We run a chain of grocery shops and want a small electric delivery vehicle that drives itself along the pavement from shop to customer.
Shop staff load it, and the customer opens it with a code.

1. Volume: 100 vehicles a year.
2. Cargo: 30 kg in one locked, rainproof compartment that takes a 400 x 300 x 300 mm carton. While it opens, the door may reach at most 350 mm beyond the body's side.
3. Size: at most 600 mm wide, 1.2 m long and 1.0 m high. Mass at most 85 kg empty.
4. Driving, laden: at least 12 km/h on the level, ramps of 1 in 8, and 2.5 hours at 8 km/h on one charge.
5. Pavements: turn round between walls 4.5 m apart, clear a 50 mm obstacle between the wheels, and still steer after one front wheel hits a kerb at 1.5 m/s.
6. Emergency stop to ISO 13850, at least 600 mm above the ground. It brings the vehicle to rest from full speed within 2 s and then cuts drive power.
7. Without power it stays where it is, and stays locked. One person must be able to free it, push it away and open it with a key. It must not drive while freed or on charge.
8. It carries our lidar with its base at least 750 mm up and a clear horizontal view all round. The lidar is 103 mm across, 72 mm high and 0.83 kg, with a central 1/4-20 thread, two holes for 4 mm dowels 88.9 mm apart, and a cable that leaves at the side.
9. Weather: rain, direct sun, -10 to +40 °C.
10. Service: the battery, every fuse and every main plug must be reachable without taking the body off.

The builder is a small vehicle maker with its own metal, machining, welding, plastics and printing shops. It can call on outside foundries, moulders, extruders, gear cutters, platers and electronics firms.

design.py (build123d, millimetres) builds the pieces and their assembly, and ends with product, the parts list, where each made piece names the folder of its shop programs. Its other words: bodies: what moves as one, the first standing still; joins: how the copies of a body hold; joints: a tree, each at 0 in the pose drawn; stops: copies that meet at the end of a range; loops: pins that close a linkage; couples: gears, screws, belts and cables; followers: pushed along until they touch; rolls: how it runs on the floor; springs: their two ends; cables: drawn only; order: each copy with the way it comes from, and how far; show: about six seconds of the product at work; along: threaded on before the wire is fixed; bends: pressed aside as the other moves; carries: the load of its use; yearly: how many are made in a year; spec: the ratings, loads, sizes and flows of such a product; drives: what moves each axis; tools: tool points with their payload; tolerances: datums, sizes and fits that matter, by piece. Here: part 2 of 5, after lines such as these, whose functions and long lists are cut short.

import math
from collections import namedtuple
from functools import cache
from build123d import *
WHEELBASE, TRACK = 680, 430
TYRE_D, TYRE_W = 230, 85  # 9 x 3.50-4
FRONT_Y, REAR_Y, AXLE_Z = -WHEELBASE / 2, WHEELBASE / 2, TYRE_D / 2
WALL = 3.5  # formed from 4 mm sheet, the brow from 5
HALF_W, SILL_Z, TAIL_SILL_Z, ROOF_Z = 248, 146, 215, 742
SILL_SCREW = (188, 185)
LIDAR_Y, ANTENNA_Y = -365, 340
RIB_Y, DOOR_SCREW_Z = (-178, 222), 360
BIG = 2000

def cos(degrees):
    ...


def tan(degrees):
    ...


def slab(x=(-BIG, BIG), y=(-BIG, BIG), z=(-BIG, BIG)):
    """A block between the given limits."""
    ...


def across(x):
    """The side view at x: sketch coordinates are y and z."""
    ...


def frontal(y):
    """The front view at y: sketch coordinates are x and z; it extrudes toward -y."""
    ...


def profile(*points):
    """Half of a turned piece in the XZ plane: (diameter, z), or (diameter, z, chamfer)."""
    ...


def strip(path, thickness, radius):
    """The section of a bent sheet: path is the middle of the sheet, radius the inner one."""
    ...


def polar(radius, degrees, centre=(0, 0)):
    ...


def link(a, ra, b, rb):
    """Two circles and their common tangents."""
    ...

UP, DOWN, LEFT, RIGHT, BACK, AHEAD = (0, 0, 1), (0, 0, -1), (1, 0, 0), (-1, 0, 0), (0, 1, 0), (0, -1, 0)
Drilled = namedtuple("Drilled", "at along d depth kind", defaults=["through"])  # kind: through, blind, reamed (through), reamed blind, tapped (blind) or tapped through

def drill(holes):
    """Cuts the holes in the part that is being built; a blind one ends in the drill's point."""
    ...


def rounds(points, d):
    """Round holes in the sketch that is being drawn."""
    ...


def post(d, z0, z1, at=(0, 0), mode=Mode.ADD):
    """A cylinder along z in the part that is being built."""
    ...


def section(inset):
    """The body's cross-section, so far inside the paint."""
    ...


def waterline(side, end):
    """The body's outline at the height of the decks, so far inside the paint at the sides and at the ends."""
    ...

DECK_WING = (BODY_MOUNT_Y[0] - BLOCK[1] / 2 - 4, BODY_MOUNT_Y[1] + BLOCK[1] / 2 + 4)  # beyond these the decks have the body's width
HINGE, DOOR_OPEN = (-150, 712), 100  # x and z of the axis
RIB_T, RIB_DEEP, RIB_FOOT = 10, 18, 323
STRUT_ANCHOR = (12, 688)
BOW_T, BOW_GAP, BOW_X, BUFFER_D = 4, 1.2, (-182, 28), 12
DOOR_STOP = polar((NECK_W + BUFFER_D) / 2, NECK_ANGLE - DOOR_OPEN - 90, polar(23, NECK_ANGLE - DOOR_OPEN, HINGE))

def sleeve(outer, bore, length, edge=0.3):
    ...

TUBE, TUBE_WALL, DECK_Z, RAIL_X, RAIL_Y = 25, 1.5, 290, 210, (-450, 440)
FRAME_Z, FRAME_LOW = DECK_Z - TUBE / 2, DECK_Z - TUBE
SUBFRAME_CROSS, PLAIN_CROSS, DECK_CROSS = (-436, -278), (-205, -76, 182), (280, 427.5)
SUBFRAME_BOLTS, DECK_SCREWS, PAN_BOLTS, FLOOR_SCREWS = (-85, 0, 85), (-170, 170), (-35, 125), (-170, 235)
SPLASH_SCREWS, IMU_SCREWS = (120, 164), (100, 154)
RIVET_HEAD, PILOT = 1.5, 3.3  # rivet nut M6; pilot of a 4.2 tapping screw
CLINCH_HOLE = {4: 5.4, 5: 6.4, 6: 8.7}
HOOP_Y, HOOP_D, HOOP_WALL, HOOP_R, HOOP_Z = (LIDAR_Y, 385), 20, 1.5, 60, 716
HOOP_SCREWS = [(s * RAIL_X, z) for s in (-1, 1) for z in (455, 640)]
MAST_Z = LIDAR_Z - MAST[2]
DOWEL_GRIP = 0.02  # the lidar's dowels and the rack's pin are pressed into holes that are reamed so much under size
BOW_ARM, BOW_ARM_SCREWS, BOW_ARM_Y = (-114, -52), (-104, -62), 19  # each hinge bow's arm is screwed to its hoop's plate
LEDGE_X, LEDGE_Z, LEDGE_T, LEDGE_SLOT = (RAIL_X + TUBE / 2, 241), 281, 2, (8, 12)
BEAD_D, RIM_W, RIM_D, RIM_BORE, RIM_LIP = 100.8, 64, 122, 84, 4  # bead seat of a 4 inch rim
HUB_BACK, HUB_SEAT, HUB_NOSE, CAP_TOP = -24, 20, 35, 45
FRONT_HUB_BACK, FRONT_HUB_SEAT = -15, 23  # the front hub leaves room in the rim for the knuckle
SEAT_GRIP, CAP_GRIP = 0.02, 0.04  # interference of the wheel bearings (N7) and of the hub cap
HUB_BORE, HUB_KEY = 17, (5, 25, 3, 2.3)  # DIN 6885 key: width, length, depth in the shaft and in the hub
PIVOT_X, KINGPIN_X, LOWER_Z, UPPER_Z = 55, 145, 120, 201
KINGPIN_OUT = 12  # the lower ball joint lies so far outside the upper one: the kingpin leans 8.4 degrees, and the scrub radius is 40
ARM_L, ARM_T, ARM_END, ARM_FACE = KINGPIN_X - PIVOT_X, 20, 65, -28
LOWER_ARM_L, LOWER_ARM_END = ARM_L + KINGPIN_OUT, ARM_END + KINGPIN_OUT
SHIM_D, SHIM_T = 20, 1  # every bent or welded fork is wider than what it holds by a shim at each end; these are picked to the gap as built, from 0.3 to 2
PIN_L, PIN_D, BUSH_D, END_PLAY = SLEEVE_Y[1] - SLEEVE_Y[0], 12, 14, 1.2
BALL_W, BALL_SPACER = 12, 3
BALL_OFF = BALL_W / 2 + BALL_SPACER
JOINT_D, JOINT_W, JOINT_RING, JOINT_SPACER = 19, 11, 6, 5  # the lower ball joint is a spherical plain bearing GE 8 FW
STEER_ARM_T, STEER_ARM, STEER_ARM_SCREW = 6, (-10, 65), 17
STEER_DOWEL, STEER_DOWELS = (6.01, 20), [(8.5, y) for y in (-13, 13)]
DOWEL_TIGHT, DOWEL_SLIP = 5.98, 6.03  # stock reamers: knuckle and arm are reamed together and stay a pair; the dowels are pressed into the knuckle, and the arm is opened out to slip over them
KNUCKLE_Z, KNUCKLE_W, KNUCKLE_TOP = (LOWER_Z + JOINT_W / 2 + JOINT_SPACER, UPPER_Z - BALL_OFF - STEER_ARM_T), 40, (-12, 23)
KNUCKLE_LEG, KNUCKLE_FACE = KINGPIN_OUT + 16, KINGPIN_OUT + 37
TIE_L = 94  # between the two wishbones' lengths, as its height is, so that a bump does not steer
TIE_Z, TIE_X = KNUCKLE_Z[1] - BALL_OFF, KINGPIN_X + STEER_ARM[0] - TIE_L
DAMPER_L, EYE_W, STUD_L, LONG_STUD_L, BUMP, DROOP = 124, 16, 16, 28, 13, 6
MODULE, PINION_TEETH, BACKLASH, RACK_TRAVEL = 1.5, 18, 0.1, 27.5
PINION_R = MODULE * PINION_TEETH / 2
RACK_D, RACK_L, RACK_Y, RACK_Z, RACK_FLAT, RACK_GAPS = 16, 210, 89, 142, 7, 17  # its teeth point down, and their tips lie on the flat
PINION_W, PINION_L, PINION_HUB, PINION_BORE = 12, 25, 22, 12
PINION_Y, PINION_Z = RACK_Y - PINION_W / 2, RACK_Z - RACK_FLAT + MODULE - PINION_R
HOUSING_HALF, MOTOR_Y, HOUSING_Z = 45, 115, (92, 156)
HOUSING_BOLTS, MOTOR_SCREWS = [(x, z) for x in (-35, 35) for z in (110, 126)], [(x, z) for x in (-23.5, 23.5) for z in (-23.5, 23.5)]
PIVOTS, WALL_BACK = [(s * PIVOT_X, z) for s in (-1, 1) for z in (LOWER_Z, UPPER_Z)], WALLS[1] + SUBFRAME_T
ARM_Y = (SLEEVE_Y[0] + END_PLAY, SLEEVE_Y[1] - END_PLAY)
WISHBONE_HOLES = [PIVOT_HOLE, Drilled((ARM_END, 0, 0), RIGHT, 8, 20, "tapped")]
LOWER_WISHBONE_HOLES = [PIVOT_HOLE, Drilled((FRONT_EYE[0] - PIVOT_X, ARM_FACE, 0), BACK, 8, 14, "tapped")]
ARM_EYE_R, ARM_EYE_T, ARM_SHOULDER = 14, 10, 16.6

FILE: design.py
def wishbone_blank(with_eye=False):
    with BuildPart() as arm:
        with BuildSketch() as outline:
            reach = LOWER_ARM_END if with_eye else ARM_END
            end = [polar(ARM_EYE_R, angle, (LOWER_ARM_L, 0)) for angle in (-55, 75)] if with_eye else [(reach, 11)]
            Polygon((-11, ARM_Y[0]), (11, ARM_Y[0]), (11, -54), (22, ARM_FACE), (reach, ARM_FACE), *end, (11, ARM_Y[1]), (-11, ARM_Y[1]), align=None)
            fillet(outline.vertices().filter_by_position(Axis.Y, -55, -27).filter_by_position(Axis.X, 0, 30), 10)
            fillet(outline.vertices().filter_by_position(Axis.X, reach - 1, reach + 1), 3)
            if with_eye:
                with Locations((LOWER_ARM_L, 0)):
                    Circle(ARM_EYE_R)
            with BuildSketch(mode=Mode.SUBTRACT) as window:
                Polygon((13, -20), (36, -20), (36, 15), (13, 27), align=None)
                fillet(window.vertices(), 6)
        extrude(amount=ARM_T / 2, both=True)
    return arm.part


def make_wishbone():
    """The upper one, whose rod end sets the camber."""
    with BuildPart() as arm:
        add(wishbone_blank())
        drill(WISHBONE_HOLES)
    return arm.part


def lower_wishbone(under):
    """It carries the spring, so it reaches to the kingpin. The joint is pressed in from below, which is +z (under 1) or -z, and pulls against the shoulder."""
    with BuildPart() as arm:
        add(wishbone_blank(True))
        for s in (-1, 1):
            add(slab(x=(LOWER_ARM_END, BIG), z=(s * ARM_EYE_T / 2, s * ARM_T)), mode=Mode.SUBTRACT)
        post(ARM_SHOULDER, -ARM_T, ARM_T, (LOWER_ARM_L, 0), Mode.SUBTRACT)
        post(JOINT_D - SEAT_GRIP, -under * JOINT_RING / 2, under * ARM_T, (LOWER_ARM_L, 0), Mode.SUBTRACT)
        drill(LOWER_WISHBONE_HOLES)
    return arm.part


def make_left_lower_wishbone():
    return lower_wishbone(-1)


def make_right_lower_wishbone():
    return lower_wishbone(1)


def make_joint_spacer():
    return sleeve(11, 8.1, JOINT_SPACER, 0.2)


def make_pivot_sleeve():
    return sleeve(PIN_D - 0.05, 8.2, PIN_L, 0.4)


KNUCKLE_HOLES = [Drilled((KINGPIN_OUT, 0, KNUCKLE_Z[0]), UP, 8, 20, "tapped"), Drilled((0, 0, KNUCKLE_Z[1]), DOWN, 8, 18, "tapped"),
                 Drilled((STEER_ARM_SCREW, 0, KNUCKLE_Z[1]), DOWN, 6, 13, "tapped"), Drilled((KNUCKLE_FACE, 0, AXLE_Z), RIGHT, 14, KNUCKLE_FACE - KNUCKLE_LEG, "tapped through")]
KNUCKLE_DOWEL_HOLES = [Drilled((*p, KNUCKLE_Z[1]), DOWN, DOWEL_TIGHT, STEER_DOWEL[1] - STEER_ARM_T + 2, "reamed blind") for p in STEER_DOWELS]


def knuckle_blank():
    (low, top), (inner, outer), shoulder = KNUCKLE_Z, KNUCKLE_TOP, AXLE_Z + 15
    neck = (outer, shoulder + KNUCKLE_FACE - outer)  # it leaves the rim at 45 degrees
    with BuildPart() as knuckle:
        with BuildSketch(frontal(0)) as outline:
            Polygon((inner + KINGPIN_OUT, low), (KNUCKLE_LEG, low), (KNUCKLE_LEG, AXLE_Z - 15), (KNUCKLE_FACE, AXLE_Z - 15), (KNUCKLE_FACE, shoulder), neck, (outer, top), (inner, top), (inner, low + 24), align=None)
            fillet(outline.vertices().sort_by_distance((KNUCKLE_LEG, low, 0))[0], 5.2)
            fillet(outline.vertices().sort_by_distance((*neck, 0))[0], 10)
        extrude(amount=KNUCKLE_W / 2, both=True)
    return knuckle.part


def make_knuckle():
    with BuildPart() as knuckle:
        add(knuckle_blank())
        drill([*KNUCKLE_HOLES, *KNUCKLE_DOWEL_HOLES])
    return knuckle.part


STEER_ARM_HOLES = [Drilled((*p, STEER_ARM_T / 2), DOWN, d, STEER_ARM_T) for p, d in (((0, 0), 8.4), (STEER_ARM, 8.1), ((STEER_ARM_SCREW, 0), 6.6))]
STEER_ARM_DOWEL_HOLES = [Drilled((*p, STEER_ARM_T / 2), DOWN, DOWEL_SLIP, STEER_ARM_T, "reamed") for p in STEER_DOWELS]


def make_steering_arm():
    middle, width = sum(KNUCKLE_TOP) / 2, KNUCKLE_TOP[1] - KNUCKLE_TOP[0]
    with BuildPart() as arm:
        with BuildSketch():
            with Locations((middle, 0)):
                RectangleRounded(width, KNUCKLE_W, 8)
            add(link((middle, 8), width / 2 - 0.5, STEER_ARM, 11))
        extrude(amount=STEER_ARM_T / 2, both=True)
        drill([*STEER_ARM_HOLES, *STEER_ARM_DOWEL_HOLES])
    return arm.part


STUB_FOOT, STUB_TIP, STUB_FLATS = KINGPIN_X + KNUCKLE_FACE - TRACK / 2, FRONT_HUB_SEAT + 17, 5
STUB_THREADS = [(14, STUB_FOOT - 20, STUB_FOOT - 4), (12, STUB_TIP, FRONT_HUB_SEAT + 2)]  # size, tip, end


def stub_blank():
    foot, seat = STUB_FOOT, FRONT_HUB_SEAT - 1
    with BuildPart() as stub:
        revolve(profile((0, foot - 20), (14, foot - 20, 1.2), (14, foot - 4), (11, foot - 4), (11, foot), (20, foot), (20, FRONT_HUB_BACK), (15, FRONT_HUB_BACK), (15, seat, 0.5),
                        (9.5, seat), (9.5, seat + 3), (12, seat + 3), (12, STUB_TIP, 1.1), (0, STUB_TIP)), Axis.Z)
    return stub.part


def make_stub_axle():
    with BuildPart() as stub:
        add(stub_blank())
        for s in (-1, 1):  # spanner flats, 17 across
            add(slab(x=(s * 8.5, s * 20), z=(STUB_FOOT, STUB_FOOT + STUB_FLATS)), mode=Mode.SUBTRACT)
    return stub.part


def make_ball_spacer():
    return sleeve(11, 8.1, BALL_SPACER, 0.2)


TIE_SLEEVE_L = TIE_L - 48
TIE_HOLES = [Drilled((0, 0, TIE_SLEEVE_L), DOWN, 8, TIE_SLEEVE_L, "tapped through")]


def make_tie_rod():
    with BuildPart() as rod:
        with BuildSketch():
            RegularPolygon(6.5, 6, major_radius=False)
        extrude(amount=TIE_SLEEVE_L)
        drill(TIE_HOLES)
    return rod.part


def damper_stud(length):
    with BuildPart() as stud:
        revolve(profile((8.2, 0), (16, 0, 0.3), (16, length), (11.95, length), (11.95, length + EYE_W, 0.4), (8.2, length + EYE_W)), Axis.Z)
    return stud.part


def make_damper_stud():
    return damper_stud(STUD_L)


def make_long_damper_stud():
    return damper_stud(LONG_STUD_L)


def make_front_damper_spacer():
    return sleeve(16, 8.2, PIN_L - STUD_L - EYE_W)


def make_rear_damper_spacer():
    return sleeve(16, 8.2, PIN_L - LONG_STUD_L - EYE_W)


SPRING_D, SPRING_WIRE, SPRING_COILS, SPRING_L, SPRING_FREE = 36, 5, 5.25, 76, 82.5  # 41 N/mm: 17 at the front tyre, 12 at the rear


def make_coil_spring():
    with BuildPart() as spring:
        post(SPRING_D, 0, SPRING_L)
        post(SPRING_D - 2 * SPRING_WIRE, 0, SPRING_L, mode=Mode.SUBTRACT)
    return spring.part


# The steering gear is packed with grease and closed by the motor's flange and two wipers, which the teeth never reach
BUSH_SEAT, BUSH_L, COLLAR_D, COLLAR_L, WIPER = 20, 16, 26, 29, (22, 3.5)
BUSH_GRIP, BUSH_PLAY = 0.05, 0.12  # of the bronze bushes, in the housing and on the rack; the play leaves room for their closing and the rack's chrome
RACK_PIN, RACK_SLOT = (5, 16), 3.5  # the hardened pin in the rack's slot keeps it from turning and ends its travel
PIN_Y = RACK_Y - RACK_D / 2 + RACK_SLOT - 0.5 - RACK_PIN[1]
HOUSING_POCKET, PINION_ROOM, SENSOR_Y = (54, 50, PIN_Y + 1), 32, PINION_Y + PINION_L - 2.5  # the lightening pocket's width, height and floor
PINION_BUSH, JOURNAL_PLAY = (20, 23, 10), 0.03  # ISO 3547 bush (bore, outside, length) in an H7 seat: the pinion's f7 journal runs in it, so that the teeth's load does not hang on the motor's shaft
JOURNAL_D, JOURNAL_L = PINION_BUSH[0] - JOURNAL_PLAY, PINION_BUSH[2]
PINION_BUSH_Y = PINION_Y - JOURNAL_L - 1  # the floor of its seat
HOUSING_FACE_HOLES = [*(Drilled((x, MOTOR_Y, z), AHEAD, 6.6, MOTOR_Y - WALL_BACK) for x, z in HOUSING_BOLTS)]
STEERING_HOUSING_HOLES = [Drilled((-HOUSING_HALF, RACK_Y, RACK_Z), LEFT, BUSH_SEAT, 2 * HOUSING_HALF, "reamed"), Drilled((0, HOUSING_POCKET[2], RACK_Z), BACK, RACK_PIN[0] - DOWEL_GRIP, RACK_Y - HOUSING_POCKET[2] - 7, "reamed"),
                          Drilled((0, SENSOR_Y, HOUSING_Z[1]), DOWN, 8, HOUSING_Z[1] - PINION_Z - 14, "tapped through"), *(Drilled((x, MOTOR_Y, PINION_Z + z), AHEAD, 5, 11, "tapped") for x, z in MOTOR_SCREWS)]


def housing_pocket():
    with BuildSketch(frontal(HOUSING_POCKET[2])) as pocket:
        with Locations((0, sum(HOUSING_Z) / 2)):
            RectangleRounded(*HOUSING_POCKET[:2], 8)
    return pocket.sketch


def make_steering_housing():
    with BuildPart() as housing:
        add(slab((-HOUSING_HALF, HOUSING_HALF), (WALL_BACK, MOTOR_Y), HOUSING_Z))
        extrude(housing_pocket(), amount=HOUSING_POCKET[2] - WALL_BACK, mode=Mode.SUBTRACT)
        drill([Drilled((0, MOTOR_Y, PINION_Z), AHEAD, PINION_ROOM, MOTOR_Y - PINION_Y + 2), *HOUSING_FACE_HOLES, *STEERING_HOUSING_HOLES])
        drill([Drilled((0, MOTOR_Y, PINION_Z), AHEAD, PINION_BUSH[1], MOTOR_Y - PINION_BUSH_Y)])
    return housing.part


def make_rack_bush():
    with BuildPart() as bush:
        bore, seat, mouth, floor = RACK_D + BUSH_PLAY, BUSH_SEAT + BUSH_GRIP, WIPER[0] - SEAT_GRIP, COLLAR_L - WIPER[1]
        revolve(profile((bore, -BUSH_L), (seat, -BUSH_L, 0.5), (seat, 0), (COLLAR_D, 0), (COLLAR_D, COLLAR_L, 0.5), (mouth, COLLAR_L, 0.3), (mouth, floor), (bore, floor)), Axis.Z)
    return bush.part


RACK_HOLES = [Drilled((s * RACK_L / 2, 0, 0), (-s, 0, 0), 8, 15, "tapped") for s in (-1, 1)]
RACK_TOOTHED = (RACK_GAPS + 1) * math.pi * MODULE


def rack_slot():
    with BuildSketch(frontal(RACK_SLOT - RACK_D / 2)) as slot:
        SlotCenterToCenter(2 * RACK_TRAVEL, RACK_PIN[0] + 0.06)
    return slot.sketch


def rack_blank():
    with BuildPart() as bar:
        Cylinder(RACK_D / 2, RACK_L, rotation=(0, 90, 0))
        chamfer(bar.edges().filter_by(GeomType.CIRCLE), 0.8)
    return bar.part


def make_rack():
    """Its axis is x; a gap lies at x = 0."""
    half, pitch_z = math.pi * MODULE / 4 + BACKLASH / 2, MODULE - RACK_FLAT
    with BuildPart() as rack:
        add(rack_blank())
        add(slab(x=(-RACK_TOOTHED / 2, RACK_TOOTHED / 2), z=(-RACK_D, -RACK_FLAT)), mode=Mode.SUBTRACT)
        with BuildSketch(frontal(0)):
            root, tip = half - 1.25 * MODULE * tan(20), half + 1.25 * MODULE * tan(20)
            with Locations((0, pitch_z)):
                with GridLocations(math.pi * MODULE, 1, RACK_GAPS, 1):
                    Polygon((-tip, -1.25 * MODULE), (tip, -1.25 * MODULE), (root, 1.25 * MODULE), (-root, 1.25 * MODULE), align=None)
        extrude(amount=RACK_D, both=True, mode=Mode.SUBTRACT)
        extrude(rack_slot(), amount=RACK_SLOT + 1, mode=Mode.SUBTRACT)
        drill(RACK_HOLES)
    return rack.part


SLIDER_T, SLIDER_W, SLIDER_R, SLIDER_TOP = 8, 20, 12, TIE_Z - BALL_OFF
SLIDER_SPAN, SLIDER_FACED = RACK_L + 2 * SHIM_T, RACK_Z + SHIM_D / 2 + 1  # after bending, its legs are milled parallel up to that height, so that their screws do not bow the rack
SLIDER_HOLES = [hole for s in (-1, 1) for hole in (Drilled((s * TIE_X, STEER_ARM[1], SLIDER_TOP), DOWN, 8, SLIDER_T, "tapped through"),
                                                   Drilled((s * (RACK_L / 2 + SLIDER_T), RACK_Y, RACK_Z), (-s, 0, 0), 8.4, SLIDER_T))]


def slider_blank():
    x, z = (RACK_L + SLIDER_T) / 2, SLIDER_TOP - SLIDER_T / 2
    with BuildPart() as slider:
        with BuildSketch(frontal(RACK_Y)):
            add(strip([(-x, RACK_Z - 13), (-x, z), (x, z), (x, RACK_Z - 13)], SLIDER_T, SLIDER_R))
        extrude(amount=SLIDER_W / 2, both=True)
        with BuildSketch(Plane.XY.offset(SLIDER_TOP)):
            for s in (-1, 1):
                add(link((s * TIE_X, STEER_ARM[1]), SLIDER_W / 2, (s * TIE_X, RACK_Y - 1), SLIDER_W / 2 + 0.5))
        extrude(amount=-SLIDER_T)
    return slider.part


def make_rack_slider():
    """A bridge from end to end of the rack, which brings the tie rods' inner joints to the middle."""
    with BuildPart() as slider:
        add(slider_blank())
        add(slab(x=(-SLIDER_SPAN / 2, SLIDER_SPAN / 2), z=(0, SLIDER_FACED)), mode=Mode.SUBTRACT)
        drill(SLIDER_HOLES)
    return slider.part


PINION_KEY = (4, 20, 2.5, 1.8)  # DIN 6885 key: width, length, depth in the shaft and in the hub
PINION_HOLES = [Drilled((-PINION_HUB / 2, 0, 16), LEFT, 5, PINION_HUB / 2 - 5, "tapped through")]  # the set screw only holds it endwise


def pinion_blank():
    tip = 2 * (PINION_R + MODULE)
    with BuildPart() as blank:
        revolve(profile((12, -JOURNAL_L, 0.4), (JOURNAL_D, -JOURNAL_L, 0.8), (JOURNAL_D, 0), (tip, 0), (tip, PINION_W), (PINION_HUB, PINION_W), (PINION_HUB, PINION_L, 0.4), (12, PINION_L, 0.4)), Axis.Z)
    return blank.part


def make_pinion():
    base, root, tip = PINION_R * cos(20), PINION_R - 1.25 * MODULE, PINION_R + MODULE
    involute = lambda r: math.degrees(math.tan(a := math.acos(min(base / r, 1))) - a)
    half = lambda r: 90 / PINION_TEETH - math.degrees(BACKLASH / 2 / PINION_R) + involute(PINION_R) - involute(r)
    radii = [base + (tip - base) * (k / 5) ** 1.5 for k in range(6)]
    with BuildPart() as pinion:
        with BuildSketch():
            with BuildLine():
                for k in range(PINION_TEETH):
                    middle, pitch = 360 * k / PINION_TEETH, 360 / PINION_TEETH
                    for s in (-1, 1):
                        Line(polar(root, middle + s * half(base)), polar(base, middle + s * half(base)))
                        Spline(*(polar(r, middle + s * half(r)) for r in radii))
                    ThreePointArc(polar(tip, middle - half(tip)), polar(tip, middle), polar(tip, middle + half(tip)))
                    ThreePointArc(polar(root, middle + half(base)), polar(root, middle + pitch / 2), polar(root, middle + pitch - half(base)))
            make_face()
        extrude(amount=PINION_W)
        revolve(profile((12, -JOURNAL_L), (JOURNAL_D, -JOURNAL_L, 0.8), (JOURNAL_D, 0), (PINION_HUB, 0), (PINION_HUB, PINION_L, 0.4), (12, PINION_L)), Axis.Z)
        revolve(profile((0, -JOURNAL_L), (12.8, -JOURNAL_L), (12, 0.4 - JOURNAL_L), (12, PINION_L - 0.4), (12.8, PINION_L), (0, PINION_L)), Axis.Z, mode=Mode.SUBTRACT)
        add(slab(x=(0, PINION_BORE / 2 + PINION_KEY[3]), y=(-PINION_KEY[0] / 2, PINION_KEY[0] / 2)), mode=Mode.SUBTRACT)
        drill(PINION_HOLES)
    return pinion.part


# ---- Rear suspension; points are y and z
REAR_PIVOT, SLEEVE_X, HANGER_T = (200, 135), (46, 46 + PIN_L), 5
HANGER_X = (SLEEVE_X[0] - SHIM_T, SLEEVE_X[1] + SHIM_T)
ARM_PLATE_X, ARM_PLATE_T, ARM_TUBE_D = 150, 8, 22
REAR_EYE, REAR_DAMPER_LEAN = (280, 126), 13
REAR_TOP = polar(DAMPER_L, 90 + REAR_DAMPER_LEAN, REAR_EYE)
REAR_DAMPER_X = ARM_PLATE_X - STUD_L - EYE_W / 2
HANGER_HOLES = [Drilled((*p, HANGER_T / 2), DOWN, 8.2, HANGER_T) for p in (REAR_PIVOT, REAR_TOP)]


def make_hanger_plate():
    y0, y1 = PLAIN_CROSS[-1] - TUBE / 2 + 2, DECK_CROSS[0] + TUBE / 2 - 2
    with BuildPart() as plate:
        with BuildSketch() as outline:
            Polygon((y0, FRAME_LOW), (y0, REAR_PIVOT[1] + 20), (REAR_PIVOT[0] - 16, REAR_PIVOT[1] - 16), (REAR_PIVOT[0] + 14, REAR_PIVOT[1] - 16), (y1, FRAME_LOW - 22), (y1, FRAME_LOW), align=None)
            fillet(outline.vertices().group_by(Axis.Y)[0], 10)
            add(link((204, 228), 17, (203, 178), 12), mode=Mode.SUBTRACT)
        extrude(amount=HANGER_T / 2, both=True)
        drill(HANGER_HOLES)
    return plate.part


ARM_TUBE_L = PIN_L - 2 * END_PLAY


def make_arm_tube():
    with BuildPart() as tube:
        post(ARM_TUBE_D, 0, ARM_TUBE_L)
        post(BUSH_D, 0, ARM_TUBE_L, mode=Mode.SUBTRACT)
    return tube.part


# ---- Rear drive; its joint faces and the encoder's screws are closed with flange sealant; z is the distance from the robot's middle plane, x points ahead
DRIVE_D, NOSE_D, SPIGOT_D = 100, 54, 80
GEAR_Z, FLANGE_Z, NOSE_Z = (110, 142), ARM_PLATE_X, TRACK / 2 + HUB_BACK - 1
WHEEL_BEARINGS, MOTOR_BEARINGS = (144, 170), (55, 98)  # two 6004 and two 6001
STACK_Z, STATOR_D, HOUSING_END, SHIELD_Z, COVER_Z = (68.5, 91.5), 85, 57, 51, (5, 30)
GEAR_SCREWS = [polar(45, 30 + 60 * k) for k in range(6)]
COVER_SCREWS = [polar(46.25, 45 + 90 * k) for k in range(4)]
BRAKE_SCREWS, LEAD_R = [polar(26.5, 60 + 120 * k) for k in range(3)], 34
ENCODER_SCREWS, GLAND_Z, GLAND_FLAT = [(0, -11), (0, 11)], 40.5, 48
CARRIER_Z, SUN_Z, SHAFT_END = (123.5, 139.5), (111, 122.5), 28
COVER_BORE, COVER_FACE, WAVE_H = 80, SHIELD_Z + 2, 1.4  # the cover sits on the shield's spigot; a wave washer takes up the rotor's end float
ENCODER_D, ENCODER_Z, MAGNET = 30, (COVER_Z[0] + 3, COVER_Z[0] + 9), (6, 2.5)  # the encoder lies in a recess of the cover
MAGNET_Z, MAGNET_POCKET, HOLDER_SPIGOT = ENCODER_Z[1] + 1.5, MAGNET[0] + 0.1, (6, 6)  # about 50 mT at the encoder, which reads from 30 to 70
MOTOR_SHAFT_HOLES = [Drilled((0, 0, SHAFT_END), UP, HOLDER_SPIGOT[0], HOLDER_SPIGOT[1] + 1, "blind")]
WHEEL_KEYS = [(HUB_BORE, TRACK / 2 - 2, *HUB_KEY[:3]), (14, 131.5, 5, 14, 3)]  # shaft diameter, middle, width, length, depth
MOTOR_KEYS = [(10, 116.5, 3, 8, 1.8), (10, SHIELD_Z - 7, 3, 10, 1.8), (15, sum(STACK_Z) / 2, 5, 14, 3)]  # sun, brake, rotor
ARM_PLATE_HOLES = [Drilled((*REAR_EYE, ARM_PLATE_T / 2), DOWN, 8.2, ARM_PLATE_T), *(Drilled((REAR_Y + x, AXLE_Z + y, ARM_PLATE_T / 2), DOWN, 4.5, ARM_PLATE_T) for x, y in GEAR_SCREWS)]


def make_arm_plate():
    with BuildPart() as plate:
        with BuildSketch():
            add(link((REAR_Y, AXLE_Z), DRIVE_D / 2 + 3, REAR_PIVOT, 19))
            rounds([(REAR_Y, AXLE_Z)], NOSE_D + 0.3)
            rounds([REAR_PIVOT], ARM_TUBE_D + 0.3)
        extrude(amount=ARM_PLATE_T / 2, both=True)
        drill(ARM_PLATE_HOLES)
    return plate.part


def make_arm_gusset():
    with BuildPart() as gusset:
        with BuildSketch():
            Polygon((6, 0), (70, 0), (70, 5), (5, 36), (0, 36), (0, 6), align=None)
        extrude(amount=2, both=True)
    return gusset.part


BEARING_HOUSING_HOLES = [Drilled((x, y, GEAR_Z[1]), UP, 4.5, FLANGE_Z - GEAR_Z[1]) for x, y in GEAR_SCREWS]


def make_bearing_housing():
    face, (inner, outer), seat = GEAR_Z[1], WHEEL_BEARINGS, 42 - SEAT_GRIP
    with BuildPart() as housing:
        revolve(profile((SPIGOT_D, face, 0.4), (DRIVE_D, face, 0.5), (DRIVE_D, FLANGE_Z, 0.5), (NOSE_D, FLANGE_Z), (NOSE_D, NOSE_Z, 1), (seat, NOSE_Z, 0.6), (seat, outer), (37, outer),
                        (37, inner + 12), (seat, inner + 12), (seat, face + 2, 0.5), (SPIGOT_D, face + 2)), Axis.Z)
        drill(BEARING_HOUSING_HOLES)
    return housing.part


def keyway(shaft_d, middle, width, length, depth):
    """The seat of a round-ended key, on the +x side of a shaft."""
    with BuildPart() as seat:
        with BuildSketch(across(shaft_d / 2 - depth)):
            with Locations((0, middle)):
                SlotOverall(length, width, rotation=90)
        extrude(amount=depth + 1)
    return seat.part


WHEEL_SHAFT_THREAD = (12, TRACK / 2 + HUB_SEAT + 19, TRACK / 2 + HUB_SEAT + 2)


def wheel_shaft_blank():
    seat, tip = TRACK / 2 + HUB_SEAT - 1, WHEEL_SHAFT_THREAD[1]
    with BuildPart() as shaft:
        revolve(profile((0, CARRIER_Z[0]), (13.97, CARRIER_Z[0], 0.5), (13.97, CARRIER_Z[1]), (26, CARRIER_Z[1]), (26, WHEEL_BEARINGS[0]), (20, WHEEL_BEARINGS[0]), (20, NOSE_Z, 0.5),
                        (HUB_BORE - 0.03, NOSE_Z), (HUB_BORE - 0.03, seat, 0.5), (9.5, seat), (9.5, seat + 3), (12, seat + 3), (12, tip, 1.1), (0, tip)), Axis.Z)
    return shaft.part


def make_wheel_shaft():
    with BuildPart() as shaft:
        add(wheel_shaft_blank())
        add([keyway(*key) for key in WHEEL_KEYS], mode=Mode.SUBTRACT)
    return shaft.part


def make_bearing_spacer():
    return sleeve(25, 20.2, WHEEL_BEARINGS[1] - WHEEL_BEARINGS[0] - 12)


def make_seal_sleeve():
    return sleeve(25, 20.05, NOSE_Z + 1 - WHEEL_BEARINGS[1] - 12, 0.5)


MOTOR_HOUSING_HOLES = [*(Drilled((x, y, GEAR_Z[0]), DOWN, 4, 11, "tapped") for x, y in GEAR_SCREWS), *(Drilled((x, y, HOUSING_END), UP, 4, 10, "tapped") for x, y in COVER_SCREWS)]


def make_motor_housing():
    face, seat = GEAR_Z[0], MOTOR_BEARINGS[1]
    with BuildPart() as housing:
        revolve(profile((STATOR_D + 0.05, HOUSING_END, 0.5), (DRIVE_D, HOUSING_END, 0.5), (DRIVE_D, face, 0.5), (SPIGOT_D, face, 0.4), (SPIGOT_D, face - 2), (24, face - 2), (24, seat + 8),
                        (28, seat + 8), (28, seat, 0.5), (82, seat), (82, STACK_Z[1]), (STATOR_D + 0.05, STACK_Z[1])), Axis.Z)
        drill(MOTOR_HOUSING_HOLES)
    return housing.part


def motor_shaft_blank():
    (rear, front), seat = MOTOR_BEARINGS, 12.01  # k5
    with BuildPart() as shaft:
        revolve(profile((0, SHAFT_END), (9.98, SHAFT_END, 0.5), (9.98, SHIELD_Z), (seat, SHIELD_Z, 0.4), (seat, rear + 8), (15.03, rear + 8, 0.5), (15.03, front - 3), (17, front - 3), (17, front),
                        (seat, front), (seat, SUN_Z[0], 0.4), (9.98, SUN_Z[0]), (9.98, SUN_Z[1], 0.5), (0, SUN_Z[1])), Axis.Z)
        drill(MOTOR_SHAFT_HOLES)
    return shaft.part


def make_motor_shaft():
    with BuildPart() as shaft:
        add(motor_shaft_blank())
        add([keyway(*key) for key in MOTOR_KEYS], mode=Mode.SUBTRACT)
    return shaft.part


def make_magnet_holder():
    """Brass: it keeps the encoder's magnet 10 clear of the steel shaft, which would short its field. The brake's disc passes over it."""
    floor, spigot, tip = MAGNET_Z + MAGNET[1], HOLDER_SPIGOT[0] - 0.04, SHAFT_END + HOLDER_SPIGOT[1]
    with BuildPart() as holder:
        revolve(profile((0, floor), (MAGNET_POCKET, floor), (MAGNET_POCKET, MAGNET_Z), (9.5, MAGNET_Z, 0.4), (9.5, SHAFT_END, 0.3), (spigot, SHAFT_END), (spigot, tip, 0.5), (0, tip)), Axis.Z)
    return holder.part


def make_rotor_hub():
    low, top = STACK_Z[0] - 2, STACK_Z[1] + 2
    with BuildPart() as hub:
        revolve(profile((15, low), (50.97, low, 0.5), (50.97, top), (54, top), (54, MOTOR_BEARINGS[1] - 3), (15, MOTOR_BEARINGS[1] - 3, 0.5)), Axis.Z)
        add(slab(x=(0, 15 / 2 + HUB_KEY[3]), y=(-HUB_KEY[0] / 2, HUB_KEY[0] / 2)), mode=Mode.SUBTRACT)
    return hub.part


SHIELD_HOLES = [*(Drilled((x, y, COVER_FACE), UP, 4.5, HOUSING_END - COVER_FACE) for x, y in COVER_SCREWS), *(Drilled((x, y, SHIELD_Z), UP, 4, 8, "tapped through") for x, y in BRAKE_SCREWS),
                Drilled((LEAD_R, 0, SHIELD_Z), UP, 10, 8)]  # for the motor's leads


def make_end_shield():
    """Steel: the brake's disc rubs on its outer face, which is masked for plating."""
    seat, d = MOTOR_BEARINGS[0], STATOR_D
    with BuildPart() as shield:
        revolve(profile((22, SHIELD_Z), (COVER_BORE - 0.05, SHIELD_Z, 0.4), (COVER_BORE - 0.05, COVER_FACE), (DRIVE_D, COVER_FACE, 0.5), (DRIVE_D, HOUSING_END), (d, HOUSING_END), (d, HOUSING_END + 2, 0.4),
                        (36, HOUSING_END + 2), (36, seat + 8, 0.5), (28, seat + 8, 0.5), (28, seat - WAVE_H), (22, seat - WAVE_H)), Axis.Z)
        drill(SHIELD_HOLES)
    return shield.part


COVER_HOLES = [*(Drilled((x, y, COVER_FACE), DOWN, 4.3, COVER_FACE - COVER_Z[1]) for x, y in COVER_SCREWS), *(Drilled((x, y, COVER_Z[0]), UP, 3.4, 3) for x, y in ENCODER_SCREWS),
               Drilled((GLAND_FLAT, 0, GLAND_Z), RIGHT, 16, 10, "tapped through"), Drilled((-GLAND_FLAT, 0, GLAND_Z), LEFT, 16, 10)]  # the last is for the brake's release lever


def cover_blank():
    end, step = COVER_Z
    with BuildPart() as cover:
        revolve(profile((0, end), (85, end, 2), (85, step), (DRIVE_D, step, 0.5), (DRIVE_D, COVER_FACE, 0.5), (COVER_BORE, COVER_FACE, 0.5), (COVER_BORE, end + 4),
                        (ENCODER_D + 0.05, end + 4), (ENCODER_D + 0.05, ENCODER_Z[0]), (0, ENCODER_Z[0])), Axis.Z)
    return cover.part


def make_brake_cover():
    with BuildPart() as cover:
        add(cover_blank())
        add([slab(x=(s * GLAND_FLAT, s * BIG)) for s in (-1, 1)], mode=Mode.SUBTRACT)
        drill(COVER_HOLES)
    return cover.part


# ---- Sheet work inside the body
SHEET_T = 2
FLOOR_Z = DECK_Z + SHEET_T
PAN_X, PAN_Y, PAN_Z, PAN_TOP, PAN_END_TOP = RAIL_X - TUBE / 2 - RIVET_HEAD - SHEET_T, (-62, 160), 125, DECK_Z - 3, 215
BATTERY, BATTERY_Y, BATTERY_FLANGE = (300, 200, 125), 48, 165
BATTERY_SCREWS = [(s * (BATTERY_FLANGE - 7), BATTERY_Y + y) for s in (-1, 1) for y in (-75, 75)]
LATCH_Y, LATCH_GROMMET_D = 30, 12
LATCH_LEAD, LATCH_PULL = ((-189, LATCH_Y + y) for y in (-12, 12))  # its lead and its release cable leave through the floor
OVERRIDE_AT, OVERRIDE_D, OVERRIDE_FLATS = (-177, LATCH_PULL[1]), 16, 13.5  # the key goes in from below, under the door


def double_d(play):
    with BuildSketch() as hole:
        Circle((OVERRIDE_D + play) / 2)
        Rectangle(OVERRIDE_FLATS + play, 2 * OVERRIDE_D, mode=Mode.INTERSECT)
    return hole.sketch


def make_battery_pan():
    t = SHEET_T
    x, z, (y0, y1) = PAN_X + t / 2, PAN_Z + t / 2, PAN_Y
    with BuildPart() as pan:
        with BuildSketch(frontal(y1 + 50)):
            add(strip([(-x, PAN_TOP), (-x, z), (x, z), (x, PAN_TOP)], t, t))
        extrude(amount=y1 - y0 + 50)
        with BuildSketch(across(0)) as sides:  # each side has an ear for the sill screw
            Polygon((y0 + 7, PAN_Z - 5), (y1 - 7, PAN_Z - 5), (y1 - 7, PAN_Z + 18), (SILL_SCREW[0] + 12, SILL_SCREW[1] - 12), (SILL_SCREW[0] + 12, SILL_SCREW[1] + 12), (y1 - 7, FRAME_LOW), (y1 - 7, DECK_Z), (y0 + 7, DECK_Z), align=None)
        extrude(amount=250, both=True, mode=Mode.INTERSECT)
        with BuildSketch(across(0)):
            add(strip([(y0 + t / 2, PAN_END_TOP), (y0 + t / 2, z), (y1 - t / 2, z), (y1 - t / 2, PAN_END_TOP)], t, t))
        extrude(amount=PAN_X - 5, both=True)
        for s in (-1, 1):
            drill(Drilled((s * PAN_X, *at), (s, 0, 0), d, t) for at, d in ((SILL_SCREW, 5.5), *(((y, FRAME_Z), 7) for y in PAN_BOLTS)))
        drill(Drilled((x, y, PAN_Z), UP, CLINCH_HOLE[5], t) for x, y in BATTERY_SCREWS)
        with BuildSketch(Plane((*OVERRIDE_AT, PAN_Z))):
            add(double_d(0.3))
        extrude(amount=t, mode=Mode.SUBTRACT)
    return pan.part


SILL_POST_D, SILL_POST_L = 16, HALF_W - WALL - PAN_X - SHEET_T
SILL_POST_HOLES = [Drilled((0, 0, z), way, 5, 11, "tapped") for z, way in ((0, UP), (SILL_POST_L, DOWN))]


def make_sill_post():
    with BuildPart() as spacer:
        post(SILL_POST_D, 0, SILL_POST_L)
        drill(SILL_POST_HOLES)
    return spacer.part


def corners(centre, pitch):
    """Four points about a centre, or two if one pitch is 0."""
    return list(dict.fromkeys((centre[0] + s * pitch[0] / 2, centre[1] + t * pitch[1] / 2) for s in (-1, 1) for t in (-1, 1)))


# Bought units: the middle on their plate, their size, the pitch of their screws, their sockets at the side and terminals on top
Unit = namedtuple("Unit", "at size pitch sockets terminals", defaults=[0])
COMPUTER = Unit((-45, -355), (200, 160, 70), (216, 130), 10)
ROUTER = Unit((115, 612), (100, 80, 28), (114, 60), 3)
CONVERTER = Unit((125, 482), (100, 70, 30), (114, 50), 4)
STEERING_DRIVER = Unit((5, 477), (80, 60, 25), (94, 44), 4)
COUPLER = Unit((-115, 467), (80, 40, 24), (94, 26), 4)
CHARGE_ISOLATOR = Unit((-115, 515), (66, 34, 22), (80, 0), 0, 2)
IMU = Unit((sum(IMU_SCREWS) / 2, SUBFRAME_CROSS[0]), (40, 40, 18), (IMU_SCREWS[1] - IMU_SCREWS[0], 0), 1)  # screwed into the frame
TRACTION_DRIVER = Unit((0, 368), (130, 84, 38), (144, 64), 0, 5)
CONTACTOR = Unit((140, 380), (46, 56, 62), (60, 36), 2, 2)
PRECHARGER = Unit((120, 449), (60, 26, 22), (74, 0), 4)
FUSE_BLOCK = Unit((-135, 376), (80, 70, 32), (94, 50), 1, 4)
SAFETY_RELAY = Unit((0, 449), (80, 30, 22), (94, 0), 0, 5)
JUNCTION = Unit((62, 395), (128, 20, 18), None, 0, 8)  # upright, one behind the face and one behind the tail
BOARD_AT, BOARD, BOARD_PITCH, STANDOFF_L = (-105, 600), (150, 100, 1.6), (140, 90), 10
BOARD_PLUGS = {"front": (-40, -38), "can": (-10, -38), "latch": (14, -38), "fan": (34, -38), "supply": (54, -38), "stop": (-10, 38), "rear": (20, 38), "charge": (46, 38)}
FAN_AT, FAN_PITCH, SPEAKER_AT = (140, -335), (71.5, 71.5), (150, -238)
BUFFER_H, BUFFERS = 20, corners(COMPUTER.at, (170, 210))
FRONT_GROMMET, REAR_GROMMETS, GROMMET_D = (92, -240), [(x, 310) for x in (-GLAND_Z, 0, GLAND_Z)], 26
PLATE_UNITS, REAR_UNITS = (ROUTER, CONVERTER, STEERING_DRIVER, COUPLER, CHARGE_ISOLATOR), (TRACTION_DRIVER, CONTACTOR, FUSE_BLOCK, SAFETY_RELAY, PRECHARGER)
PLATE_Y, PLATE_Z = LIDAR_Y - HOOP_D / 2, (440, 660)
CARGO_Y, CARGO_X, CARGO_TOP, CARGO_INSET, CARGO_FLANGE = (-203, 268), 218, 717, 10, (180, 26)  # the flange's half length and its width


def deck_outline(wall, wing):
    """From the cargo space's wall between the hoop's legs, then out to the body; it is bedded on the frame in sealant."""
    with BuildSketch() as outline:
        add(waterline(HALF_W - LEDGE_X[1], 15))
        half, end = RAIL_X - HOOP_D / 2 - 1, math.copysign(BIG, wing)
        side = [(half, wall), (half, wing), (HALF_W, wing), (HALF_W, end)]
        Polygon(*side, *((-x, y) for x, y in side[::-1]), align=None, mode=Mode.INTERSECT)
    return outline.sketch

def make_front_deck():
    with BuildPart() as deck:
        with BuildSketch():
            add(deck_outline(CARGO_Y[0] - SHEET_T - 1, DECK_WING[0]))
            rounds([*((x, y) for x in DECK_SCREWS for y in SUBFRAME_CROSS), *corners(IMU.at, IMU.pitch)], 5)
            rounds(BUFFERS, 6.6)
            rounds([FRONT_GROMMET], GROMMET_D)
            rounds(corners(FAN_AT, FAN_PITCH), CLINCH_HOLE[4])
            with Locations(FAN_AT):  # the fan blows out through these, and so draws in through the gills
                for k, length in enumerate((40, 60, 70, 74, 70, 60, 40)):
                    with Locations((0, 9 * (k - 3))):
                        SlotOverall(length, 6, mode=Mode.SUBTRACT)
            rounds([SPEAKER_AT, *(polar(11, 60 * k, SPEAKER_AT) for k in range(6))], 7)
        extrude(amount=SHEET_T, dir=UP)
    return deck.part


def make_computer_plate():
    with BuildPart() as plate:
        with BuildSketch():
            with Locations(COMPUTER.at):
                RectangleRounded(236, 232, 8)
            rounds(BUFFERS, 6.6)
            rounds(corners(COMPUTER.at, COMPUTER.pitch), CLINCH_HOLE[4])
        extrude(amount=3)
    return plate.part


def make_equipment_plate():
    """It spans the front hoop; its units face the service hatch."""
    with BuildPart() as plate:
        with BuildSketch(frontal(0)):
            with Locations((0, sum(PLATE_Z) / 2)):
                RectangleRounded(2 * RAIL_X + HOOP_D - 2, PLATE_Z[1] - PLATE_Z[0], 8)
            rounds(HOOP_SCREWS, 5)
            rounds([p for unit in PLATE_UNITS for p in corners(unit.at, unit.pitch)], CLINCH_HOLE[4])
            rounds(corners(BOARD_AT, BOARD_PITCH), 4.2)
        extrude(amount=SHEET_T)
    return plate.part


def make_rear_deck():
    with BuildPart() as deck:
        with BuildSketch():
            add(deck_outline(CARGO_Y[1] + SHEET_T + 1, DECK_WING[1]))
            rounds([(x, y) for x in DECK_SCREWS for y in DECK_CROSS], 5)
            rounds(REAR_GROMMETS, GROMMET_D)
            rounds([p for unit in REAR_UNITS for p in corners(unit.at, unit.pitch)], CLINCH_HOLE[4])
        extrude(amount=SHEET_T, dir=UP)
    return deck.part


RIVET_X, RIVET_Z, POST_Z, POST = CARGO_X - 14, (330, 500, 670), (295, 705), (20, 1.5)
WALL_RIVETS = [(s * RIVET_X, z) for s in (-1, 1) for z in RIVET_Z]
LATCH_SCREWS = [(-188, LATCH_Y + y) for y in (-37, 37)]
HATCH, HATCH_Z, HATCH_COVER, HATCH_PITCH = (336, 320), 495, (370, 350), (354, 336)
COVER_SCREW_AT = [*corners((0, 0), HATCH_PITCH), *corners((0, 0), (HATCH_PITCH[0], 0)), *corners((0, 0), (0, HATCH_PITCH[1]))]
HATCH_SCREWS = [(x, HATCH_Z + z) for x, z in COVER_SCREW_AT]
LID_Y = sum(PLAIN_CROSS[1:]) / 2
FLOOR_HATCH, LID, LID_PITCH, LID_GASKET = (336, 222), (354, 314), (330, 298), (2, 1.6)  # the battery comes out through the floor; the gasket's free and squeezed thickness
LID_SCREWS = [*corners((0, LID_Y), LID_PITCH), *corners((0, LID_Y), (0, LID_PITCH[1]))]
BOW_FACES = (RIB_Y[0] - RIB_T / 2 - BOW_GAP, RIB_Y[1] + RIB_T / 2 + BOW_GAP)
BOW_WALL_SCREWS = [[(x, y) for x in (-160, 10)] for y in (CARGO_Y[0] - 17, CARGO_Y[1] + 17)]
BOW_HOOP_SCREWS = [[(x, y) for x in BOW_ARM_SCREWS] for y in (HOOP_Y[0] + BOW_ARM_Y, HOOP_Y[1] - BOW_ARM_Y)]


def make_cargo_tub():
    t, (half, wide) = SHEET_T, CARGO_FLANGE
    y0, y1, floor, top = CARGO_Y[0] - t / 2, CARGO_Y[1] + t / 2, DECK_Z + t / 2, CARGO_TOP - t / 2
    with BuildPart() as tub:
        with BuildSketch(across(0)):
            add(strip([(y0 - wide, top), (y0, top), (y0, floor), (y1, floor), (y1, top), (y1 + wide, top)], t, t))
        extrude(amount=HALF_W, both=True)
        with BuildSketch(frontal(400)):
            add(section(CARGO_INSET))
            with Locations((CARGO_X + 2, 0)):
                Rectangle(100, 2000, align=(Align.MIN, Align.CENTER), mode=Mode.SUBTRACT)
            with Locations(*[(s * (half + 50), CARGO_TOP) for s in (-1, 1)]):
                Rectangle(100, 14, mode=Mode.SUBTRACT)
        extrude(amount=800, mode=Mode.INTERSECT)
        with BuildSketch(frontal(400)):
            with Locations((0, HATCH_Z)):
                RectangleRounded(*HATCH, 20)
        extrude(amount=800, mode=Mode.SUBTRACT)
        with BuildSketch(Plane((0, LID_Y, DECK_Z))):
            RectangleRounded(*FLOOR_HATCH, 8)
        extrude(amount=t, mode=Mode.SUBTRACT)
        in_floor = [*(((s * RAIL_X, y), 5) for s in (-1, 1) for y in FLOOR_SCREWS), *((p, CLINCH_HOLE[4]) for p in LATCH_SCREWS + LID_SCREWS), *((p, LATCH_GROMMET_D) for p in (LATCH_LEAD, LATCH_PULL))]
        drill(Drilled((*p, FLOOR_Z), DOWN, d, t) for p, d in in_floor)
        drill(Drilled((x, y - t / 2, z), BACK, d, t) for points, d in ((WALL_RIVETS, 4.2), (HATCH_SCREWS, CLINCH_HOLE[4])) for x, z in points for y in (y0, y1))
        drill(Drilled((*p, CARGO_TOP), DOWN, 6, t) for points in BOW_WALL_SCREWS for p in points)
    return tub.part


POST_HOLES = [Drilled((POST[0] / 2, 0, z - sum(POST_Z) / 2), BACK, 4.2, POST[1]) for z in RIVET_Z]


def make_wall_post():
    """An angle that stiffens an end wall along the door."""
    leg, t = POST
    with BuildPart() as angle:
        with BuildSketch():
            Polygon((0, 0), (leg, 0), (leg, t), (t, t), (t, leg), (0, leg), align=None)
        extrude(amount=(POST_Z[1] - POST_Z[0]) / 2, both=True)
        drill(POST_HOLES)
    return angle.part


def bow_holes(end):
    """end is 0 for the front bow, which also anchors the gas spring, and 1 for the rear one."""
    in_web = ((HINGE, 6), (DOOR_STOP, 6), (STRUT_ANCHOR, 5))[:3 - end]
    return [*(Drilled((x, BOW_FACES[end], z), (AHEAD, BACK)[end], d, BOW_T, "tapped through") for (x, z), d in in_web),
            *(Drilled((*p, MAST_Z), UP, 5, BOW_T, "tapped through") for p in BOW_WALL_SCREWS[end] + BOW_HOOP_SCREWS[end])]


def hinge_bow(end):
    """A steel angle beside the door's rib. It is screwed to the end wall's flange and to the hoop, and ties the two together."""
    way, top = 2 * end - 1, MAST_Z + BOW_T / 2
    web, wall, hoop = BOW_FACES[end] + way * BOW_T / 2, BOW_WALL_SCREWS[end][0][1] + way * 9, BOW_HOOP_SCREWS[end][0][1] + way * 9
    with BuildPart() as bow:
        with BuildSketch(across(BOW_X[0])):
            add(strip([(web, 670), (web, top), (hoop, top)], BOW_T, BOW_T))
        extrude(amount=BOW_X[1] - BOW_X[0], dir=LEFT)
        with BuildSketch(frontal(0)) as outline:
            low = [(BOW_X[1], 698)] if end else [(-50, 698), (-10, 674), (BOW_X[1], 674)]
            Polygon((BOW_X[0], 750), (BOW_X[0], 698), *low, (BOW_X[1], 750), align=None)
            fillet(outline.vertices().filter_by_position(Axis.Y, 600, 700), 8)
        extrude(amount=400, both=True, mode=Mode.INTERSECT)
        with BuildSketch(Plane.XY.offset(MAST_Z)):
            for side, arm in zip(BOW_X, BOW_ARM):
                Polygon((side, wall), ((side + 2 * arm) / 3, wall), (arm, wall + way * 25), (arm, hoop), (side, hoop), align=None)
        extrude(amount=BOW_T, dir=UP, mode=Mode.SUBTRACT)
        drill(bow_holes(end))
    return bow.part


def make_hinge_bow():
    return hinge_bow(0)


def make_rear_hinge_bow():
    return hinge_bow(1)


def make_service_cover():
    with BuildPart() as cover:
        with BuildSketch():
            RectangleRounded(*HATCH_COVER, 8)
            rounds(COVER_SCREW_AT, 4.8)
        extrude(amount=SHEET_T)
    return cover.part


def lid_outline():
    with BuildSketch() as outline:
        with Locations((0, LID_Y)):
            RectangleRounded(*LID, 8)
        rounds(LID_SCREWS, 4.8)
    return outline.sketch


def make_battery_lid():
    with BuildPart() as lid:
        extrude(lid_outline(), amount=SHEET_T)
    return lid.part


def make_lid_gasket():
    with BuildPart() as gasket:
        with BuildSketch():
            add(lid_outline())
            with Locations((0, LID_Y)):
                RectangleRounded(*FLOOR_HATCH, 8, mode=Mode.SUBTRACT)
        extrude(amount=LID_GASKET[0])
    return gasket.part


def make_cargo_wall():
    t, (y0, y1) = 1.5, CARGO_Y
    with BuildPart() as wall:
        with BuildSketch(Plane.XY.offset(FLOOR_Z + 3)):
            add(strip([(CARGO_X - 24, y0 + t / 2), (CARGO_X + t / 2, y0 + t / 2), (CARGO_X + t / 2, y1 - t / 2), (CARGO_X - 24, y1 - t / 2)], t, 2))
        extrude(amount=CARGO_TOP - FLOOR_Z - 10)
        drill(Drilled((RIVET_X, y, z), BACK, 4.2, t) for z in RIVET_Z for y in (y0, y1 - t))
    return wall.part


def make_body_controller():
    """The bare board."""
    with BuildPart() as board:
        with BuildSketch():
            RectangleRounded(*BOARD[:2], 3)
            rounds(corners((0, 0), BOARD_PITCH), 3.2)
        extrude(amount=BOARD[2])
    return board.part


# ---- Standard parts, to their standards' sizes
def revolved(*points):
    with BuildPart() as piece:
        revolve(profile(*points), Axis.Z)
    return piece.part


def headed(m, length, head, key):
    """A screw: head is its outline from the bearing face up."""
    top = head[-1][1]
    with BuildPart() as screw:
        revolve(profile((0, -length), (m, -length, 0.1 * m), (m, 0), *head, (0, top)), Axis.Z)
        with BuildSketch(Plane.XY.offset(top)):
            RegularPolygon(key / 2, 6, major_radius=False)
        extrude(amount=-0.6 * top, mode=Mode.SUBTRACT)
    return screw.part


@cache
def cap_screw(m, length):  # ISO 4762
    d, key = {3: (5.5, 2.5), 4: (7, 3), 5: (8.5, 4), 6: (10, 5), 6.35: (9.5, 4.8), 8: (13, 6)}[m]
    return headed(m, length, [(d, 0), (d, m, 0.1 * m)], key)


@cache
def button_screw(m, length):  # ISO 7380
    d, h, key = {3: (5.7, 1.65, 2), 4: (7.6, 2.2, 2.5), 5: (9.5, 2.75, 3), 6: (10.5, 3.3, 4)}[m]
    return headed(m, length, [(d, 0), (d, 0.15 * h), (0.86 * d, 0.55 * h), (0.5 * d, h)], key)


@cache
def tapping_screw(d, length):
    return headed(d, length, [(8, 0), (8, 1.6), (5, 3.1)], 2.5)


@cache
def shoulder_screw(d, length):  # ISO 7379
    m, thread, head, high = {6: (5, 9.5, 10, 4.5), 8: (6, 11, 13, 5.5)}[d]
    return revolved((0, -length - thread), (m, -length - thread, 0.5), (m, -length), (d - 0.03, -length), (d - 0.03, 0), (head, 0), (head, high, 0.5), (4, high), (4, 2), (0, 2))


def hexagon_nut(m, flats, high, collar=0):
    with BuildPart() as nut:
        with BuildSketch():
            RegularPolygon(flats / 2, 6, major_radius=False)
        extrude(amount=high)
        revolve(profile((0, 0), (flats, 0), (1.16 * flats, 0.08 * flats), (1.16 * flats, high - 0.08 * flats), (flats, high), (0, high)), Axis.Z, mode=Mode.INTERSECT)
        if collar:
            post(0.9 * flats, high, collar)
        post(m, 0, 20, mode=Mode.SUBTRACT)
    return nut.part


@cache
def lock_nut(m):  # ISO 7040
    return hexagon_nut(m, *{8: (13, 6.8, 9.2), 12: (18, 10.8, 14.4)}[m])


@cache
def thin_nut(m):  # ISO 4035
    return hexagon_nut(m, *{5: (8, 2.7), 6: (10, 3.2), 8: (13, 4), 12: (18, 6)}[m])


WASHER = {5: (5.3, 10, 1), 6: (6.4, 12, 1.6), 8: (8.4, 16, 1.6), 12: (13, 24, 2.5)}  # ISO 7089
LARGE_WASHER = {5: 2, 8: 2}  # thickness


def ring(bore, outer, z0, z1):
    return revolved((bore, z0), (outer, z0), (outer, z1), (bore, z1))


@cache
def washer(m):
    return ring(*WASHER[m][:2], 0, WASHER[m][2])


@cache
def large_washer(m):  # M5 to DIN 7349, M8 to ISO 7093
    return ring(WASHER[m][0], 3 * m, 0, LARGE_WASHER[m])


def make_shim():
    return ring(8.2, SHIM_D, 0, SHIM_T)


def make_wave_washer():
    wave = lambda d: Edge.make_spline([(*polar(d / 2, 10 * k), (WAVE_H - 0.3) * (1 + cos(30 * k)) / 2) for k in range(36)], periodic=True)
    with BuildPart() as spring:
        extrude(Face.make_surface_from_curves(wave(23), wave(27.6)), amount=0.3, dir=UP)
    return spring.part


@cache
def dowel(d, length):  # ISO 2338 or 8734
    return revolved((0, 0), (d, 0, 0.1 * d), (d, length, 0.1 * d), (0, length))


@cache
def clinch_nut(m):
    d, high = {4: (7.9, 2), 5: (8.7, 2), 6: (11, 4)}[m]
    return revolved((m, -0.9), (CLINCH_HOLE[m], -0.9), (CLINCH_HOLE[m], 0), (d, 0), (d, high), (m, high))


@cache
def parallel_key(width, length):  # DIN 6885 A
    with BuildPart() as key:
        with BuildSketch():
            SlotOverall(length - 0.04, width - 0.02)
        extrude(amount=width)
    return key.part


BEARINGS = {6001: (12, 17.1, 28, 8), 6002: (15, 20.4, 32, 9), 6004: (20, 27, 42, 12)}


def ball_track(d, width):
    return [(d, width / 2 - 2), (d - 2, width / 2 - 1), (d - 2, width / 2 + 1), (d, width / 2 + 2)]


@cache
def inner_ring(number):
    bore, race, _, width = BEARINGS[number]
    return revolved((bore, 0, 0.3), (race, 0), *ball_track(race, width), (race, width), (bore, width, 0.3))


@cache
def outer_ring(number):
    _, race, outer, width = BEARINGS[number]
    return revolved((race + 0.2, 0.3), (outer - 4, 0.3), (outer - 4, 0), (outer, 0, 0.3), (outer, width, 0.3), (outer - 4, width), (outer - 4, width - 0.3), (race + 0.2, width - 0.3),
                    *ball_track(race + 0.2, width)[::-1])


def flanged_bush(bore, outer, length, flange):
    return revolved((bore, 1 - length), (outer, 1 - length, 0.4), (outer, 0), (flange, 0), (flange, 1), (bore, 1))


def make_pivot_bush():
    return flanged_bush(PIN_D, BUSH_D, 12, 20)


def make_hinge_bush():
    return flanged_bush(8, 10, 10, 15)


def make_lead_bush():
    return flanged_bush(8, 9.9, 9, 13)


def make_threaded_insert():
    return ring(5, 6, -10, 0)


def make_board_standoff():
    return ring(3, 4.2, 0, STANDOFF_L)


def make_rivet_nut():
    return revolved((6, -14), (8.9, -14, 0.4), (8.9, 0), (13, 0), (13, RIVET_HEAD), (7.2, RIVET_HEAD), (7.2, -7.5), (6, -7.5))


def make_bow_spacer():
    return ring(5.3, 12, 0, MAST_Z - CARGO_TOP)


def make_wall_rivet():
    return revolved((0, -5.5), (6, -5.5, 1), (6, -3.5), (4, -3.5), (4, 0), (7, 0), (7, 2, 1.4), (0, 2))


def make_set_screw():
    return revolved((0, -6), (5, -6, 0.6), (5, 0), (2.5, 0), (2.5, -2.5), (0, -2.5))


def make_lidar_dowel():
    return revolved((0, 0), (4, 0, 0.3), (4, 8, 0.3), (0, 8))


def make_lidar_screw():
    return cap_screw(6.35, 11.1)


def make_flap_magnet():
    return revolved((0, 0), (6, 0), (6, 3), (0, 3))


def make_encoder_magnet():
    return revolved((0, 0), (MAGNET[0], 0), MAGNET, (0, MAGNET[1]))


def make_shaft_seal():
    return revolved((42, 0, 0.5), (42, 7, 0.5), (28, 7), (25, 2), (28.5, 0), (29.5, 5), (37, 5), (37, 0))


def make_cable_gland():
    with BuildPart() as gland:
        revolve(profile((10, -8), (16, -8), (16, 0), (15.2, 0), (15.2, 5.5), (21, 5.5), (21, 25, 3), (10, 25)), Axis.Z)
        add(hexagon_nut(15, 19, 3.5))
    return gland.part


def grommet(d, lip):  # the cables pierce its membrane
    return revolved((d - 6, -2), (lip, -2, 0.8), (lip, 0), (d, 0), (d, SHEET_T), (lip, SHEET_T), (lip, SHEET_T + 2, 0.8), (d - 6, SHEET_T + 2), (d - 6, 1.5), (0, 1.5), (0, 0.5), (d - 6, 0.5))


def make_grommet():
    return grommet(GROMMET_D, 32)


def make_latch_grommet():
    return grommet(LATCH_GROMMET_D, 15)


def make_rubber_mount():
    return revolved((6, 0), (20, 0), (20, BUFFER_H), (6, BUFFER_H), (6, BUFFER_H - 7), (0, BUFFER_H - 7), (0, 7), (6, 7))


# ---- Bought units
def make_tyre():
    r, half, grip = TYRE_D / 2, TYRE_W / 2, 1  # the beads are stretched over the rim and squeezed by its ring
    bore, bead = BEAD_D / 2 - grip, RIM_W / 2 + grip
    with BuildPart() as tyre:
        with BuildSketch(Plane.XZ):
            with BuildLine():
                for s in (-1, 1):
                    Polyline((bore, 0), (bore, s * bead), (RIM_D / 2 + 0.5, s * bead))
                    ThreePointArc((RIM_D / 2 + 0.5, s * bead), (86, s * half), (r - 10, s * (half - 6)))
                    ThreePointArc((r - 10, s * (half - 6)), (r - 5, s * (half - 11)), (r - 2.5, s * (half - 18)))
                ThreePointArc((r - 2.5, 18 - half), (r, 0), (r - 2.5, half - 18))
            make_face()
            with Locations(*[(r, z) for z in (-19, -7, 7, 19)]):
                Rectangle(8, 2.5, mode=Mode.SUBTRACT)
        revolve(axis=Axis.Z)
        with BuildSketch(Plane.XY.offset(-half)):
            with PolarLocations(r, 48):
                Rectangle(7, 2.5)
        extrude(amount=TYRE_W, mode=Mode.SUBTRACT)
    return tyre.part


BALL_D, ROD_END_L, ROD_END_THREAD = 15.88, 42, 25


def make_rod_end():
    with BuildPart() as body:
        revolve(profile((0, -4.5), (24, -4.5, 1.2), (24, 4.5, 1.2), (0, 4.5)), Axis.Z)
        add(Plane((-ROD_END_L, 0, 0), z_dir=LEFT) * revolved((0, 0), (8, 0, 0.8), (8, ROD_END_THREAD), (8.8, 29), (8.8, 33), (0, 33)))
        Sphere(BALL_D / 2 + 0.03, mode=Mode.SUBTRACT)
        for s in (-1, 1):
            post(18, s * 4.05, s * 5, mode=Mode.SUBTRACT)
    return body.part


def make_rod_end_ball():
    with BuildPart() as ball:
        Sphere(BALL_D / 2)
        Box(20, 20, BALL_W, mode=Mode.INTERSECT)
        post(8, -7, 7, mode=Mode.SUBTRACT)
    return ball.part


JOINT_BALL = 16


def make_joint_ring():
    with BuildPart() as outer:
        revolve(profile((0, -JOINT_RING / 2), (JOINT_D, -JOINT_RING / 2, 0.3), (JOINT_D, JOINT_RING / 2, 0.3), (0, JOINT_RING / 2)), Axis.Z)
        Sphere(JOINT_BALL / 2 + 0.03, mode=Mode.SUBTRACT)
    return outer.part


def make_joint_ball():
    with BuildPart() as ball:
        Sphere(JOINT_BALL / 2)
        Box(20, 20, JOINT_W, mode=Mode.INTERSECT)
        post(8, -7, 7, mode=Mode.SUBTRACT)
    return ball.part


SEAT_Z, PISTON = 24, (70, 76)


def damper_eye(z):
    add(Plane((0, 0, z), z_dir=BACK) * ring(0, 18, 0.2 - EYE_W / 2, EYE_W / 2 - 0.2))
    drill([Drilled((0, -10, z), BACK, 12, 20)])


def make_damper_body():
    with BuildPart() as body:
        low, top = PISTON[0] - DROOP, PISTON[1] + BUMP
        revolve(profile((8.1, 52), (24, 52, 1), (24, 112, 1), (12, 112), (12, DAMPER_L - 6), (0, DAMPER_L - 6), (0, top), (18, top), (18, low), (8.1, low)), Axis.Z)
        damper_eye(DAMPER_L)
    return body.part
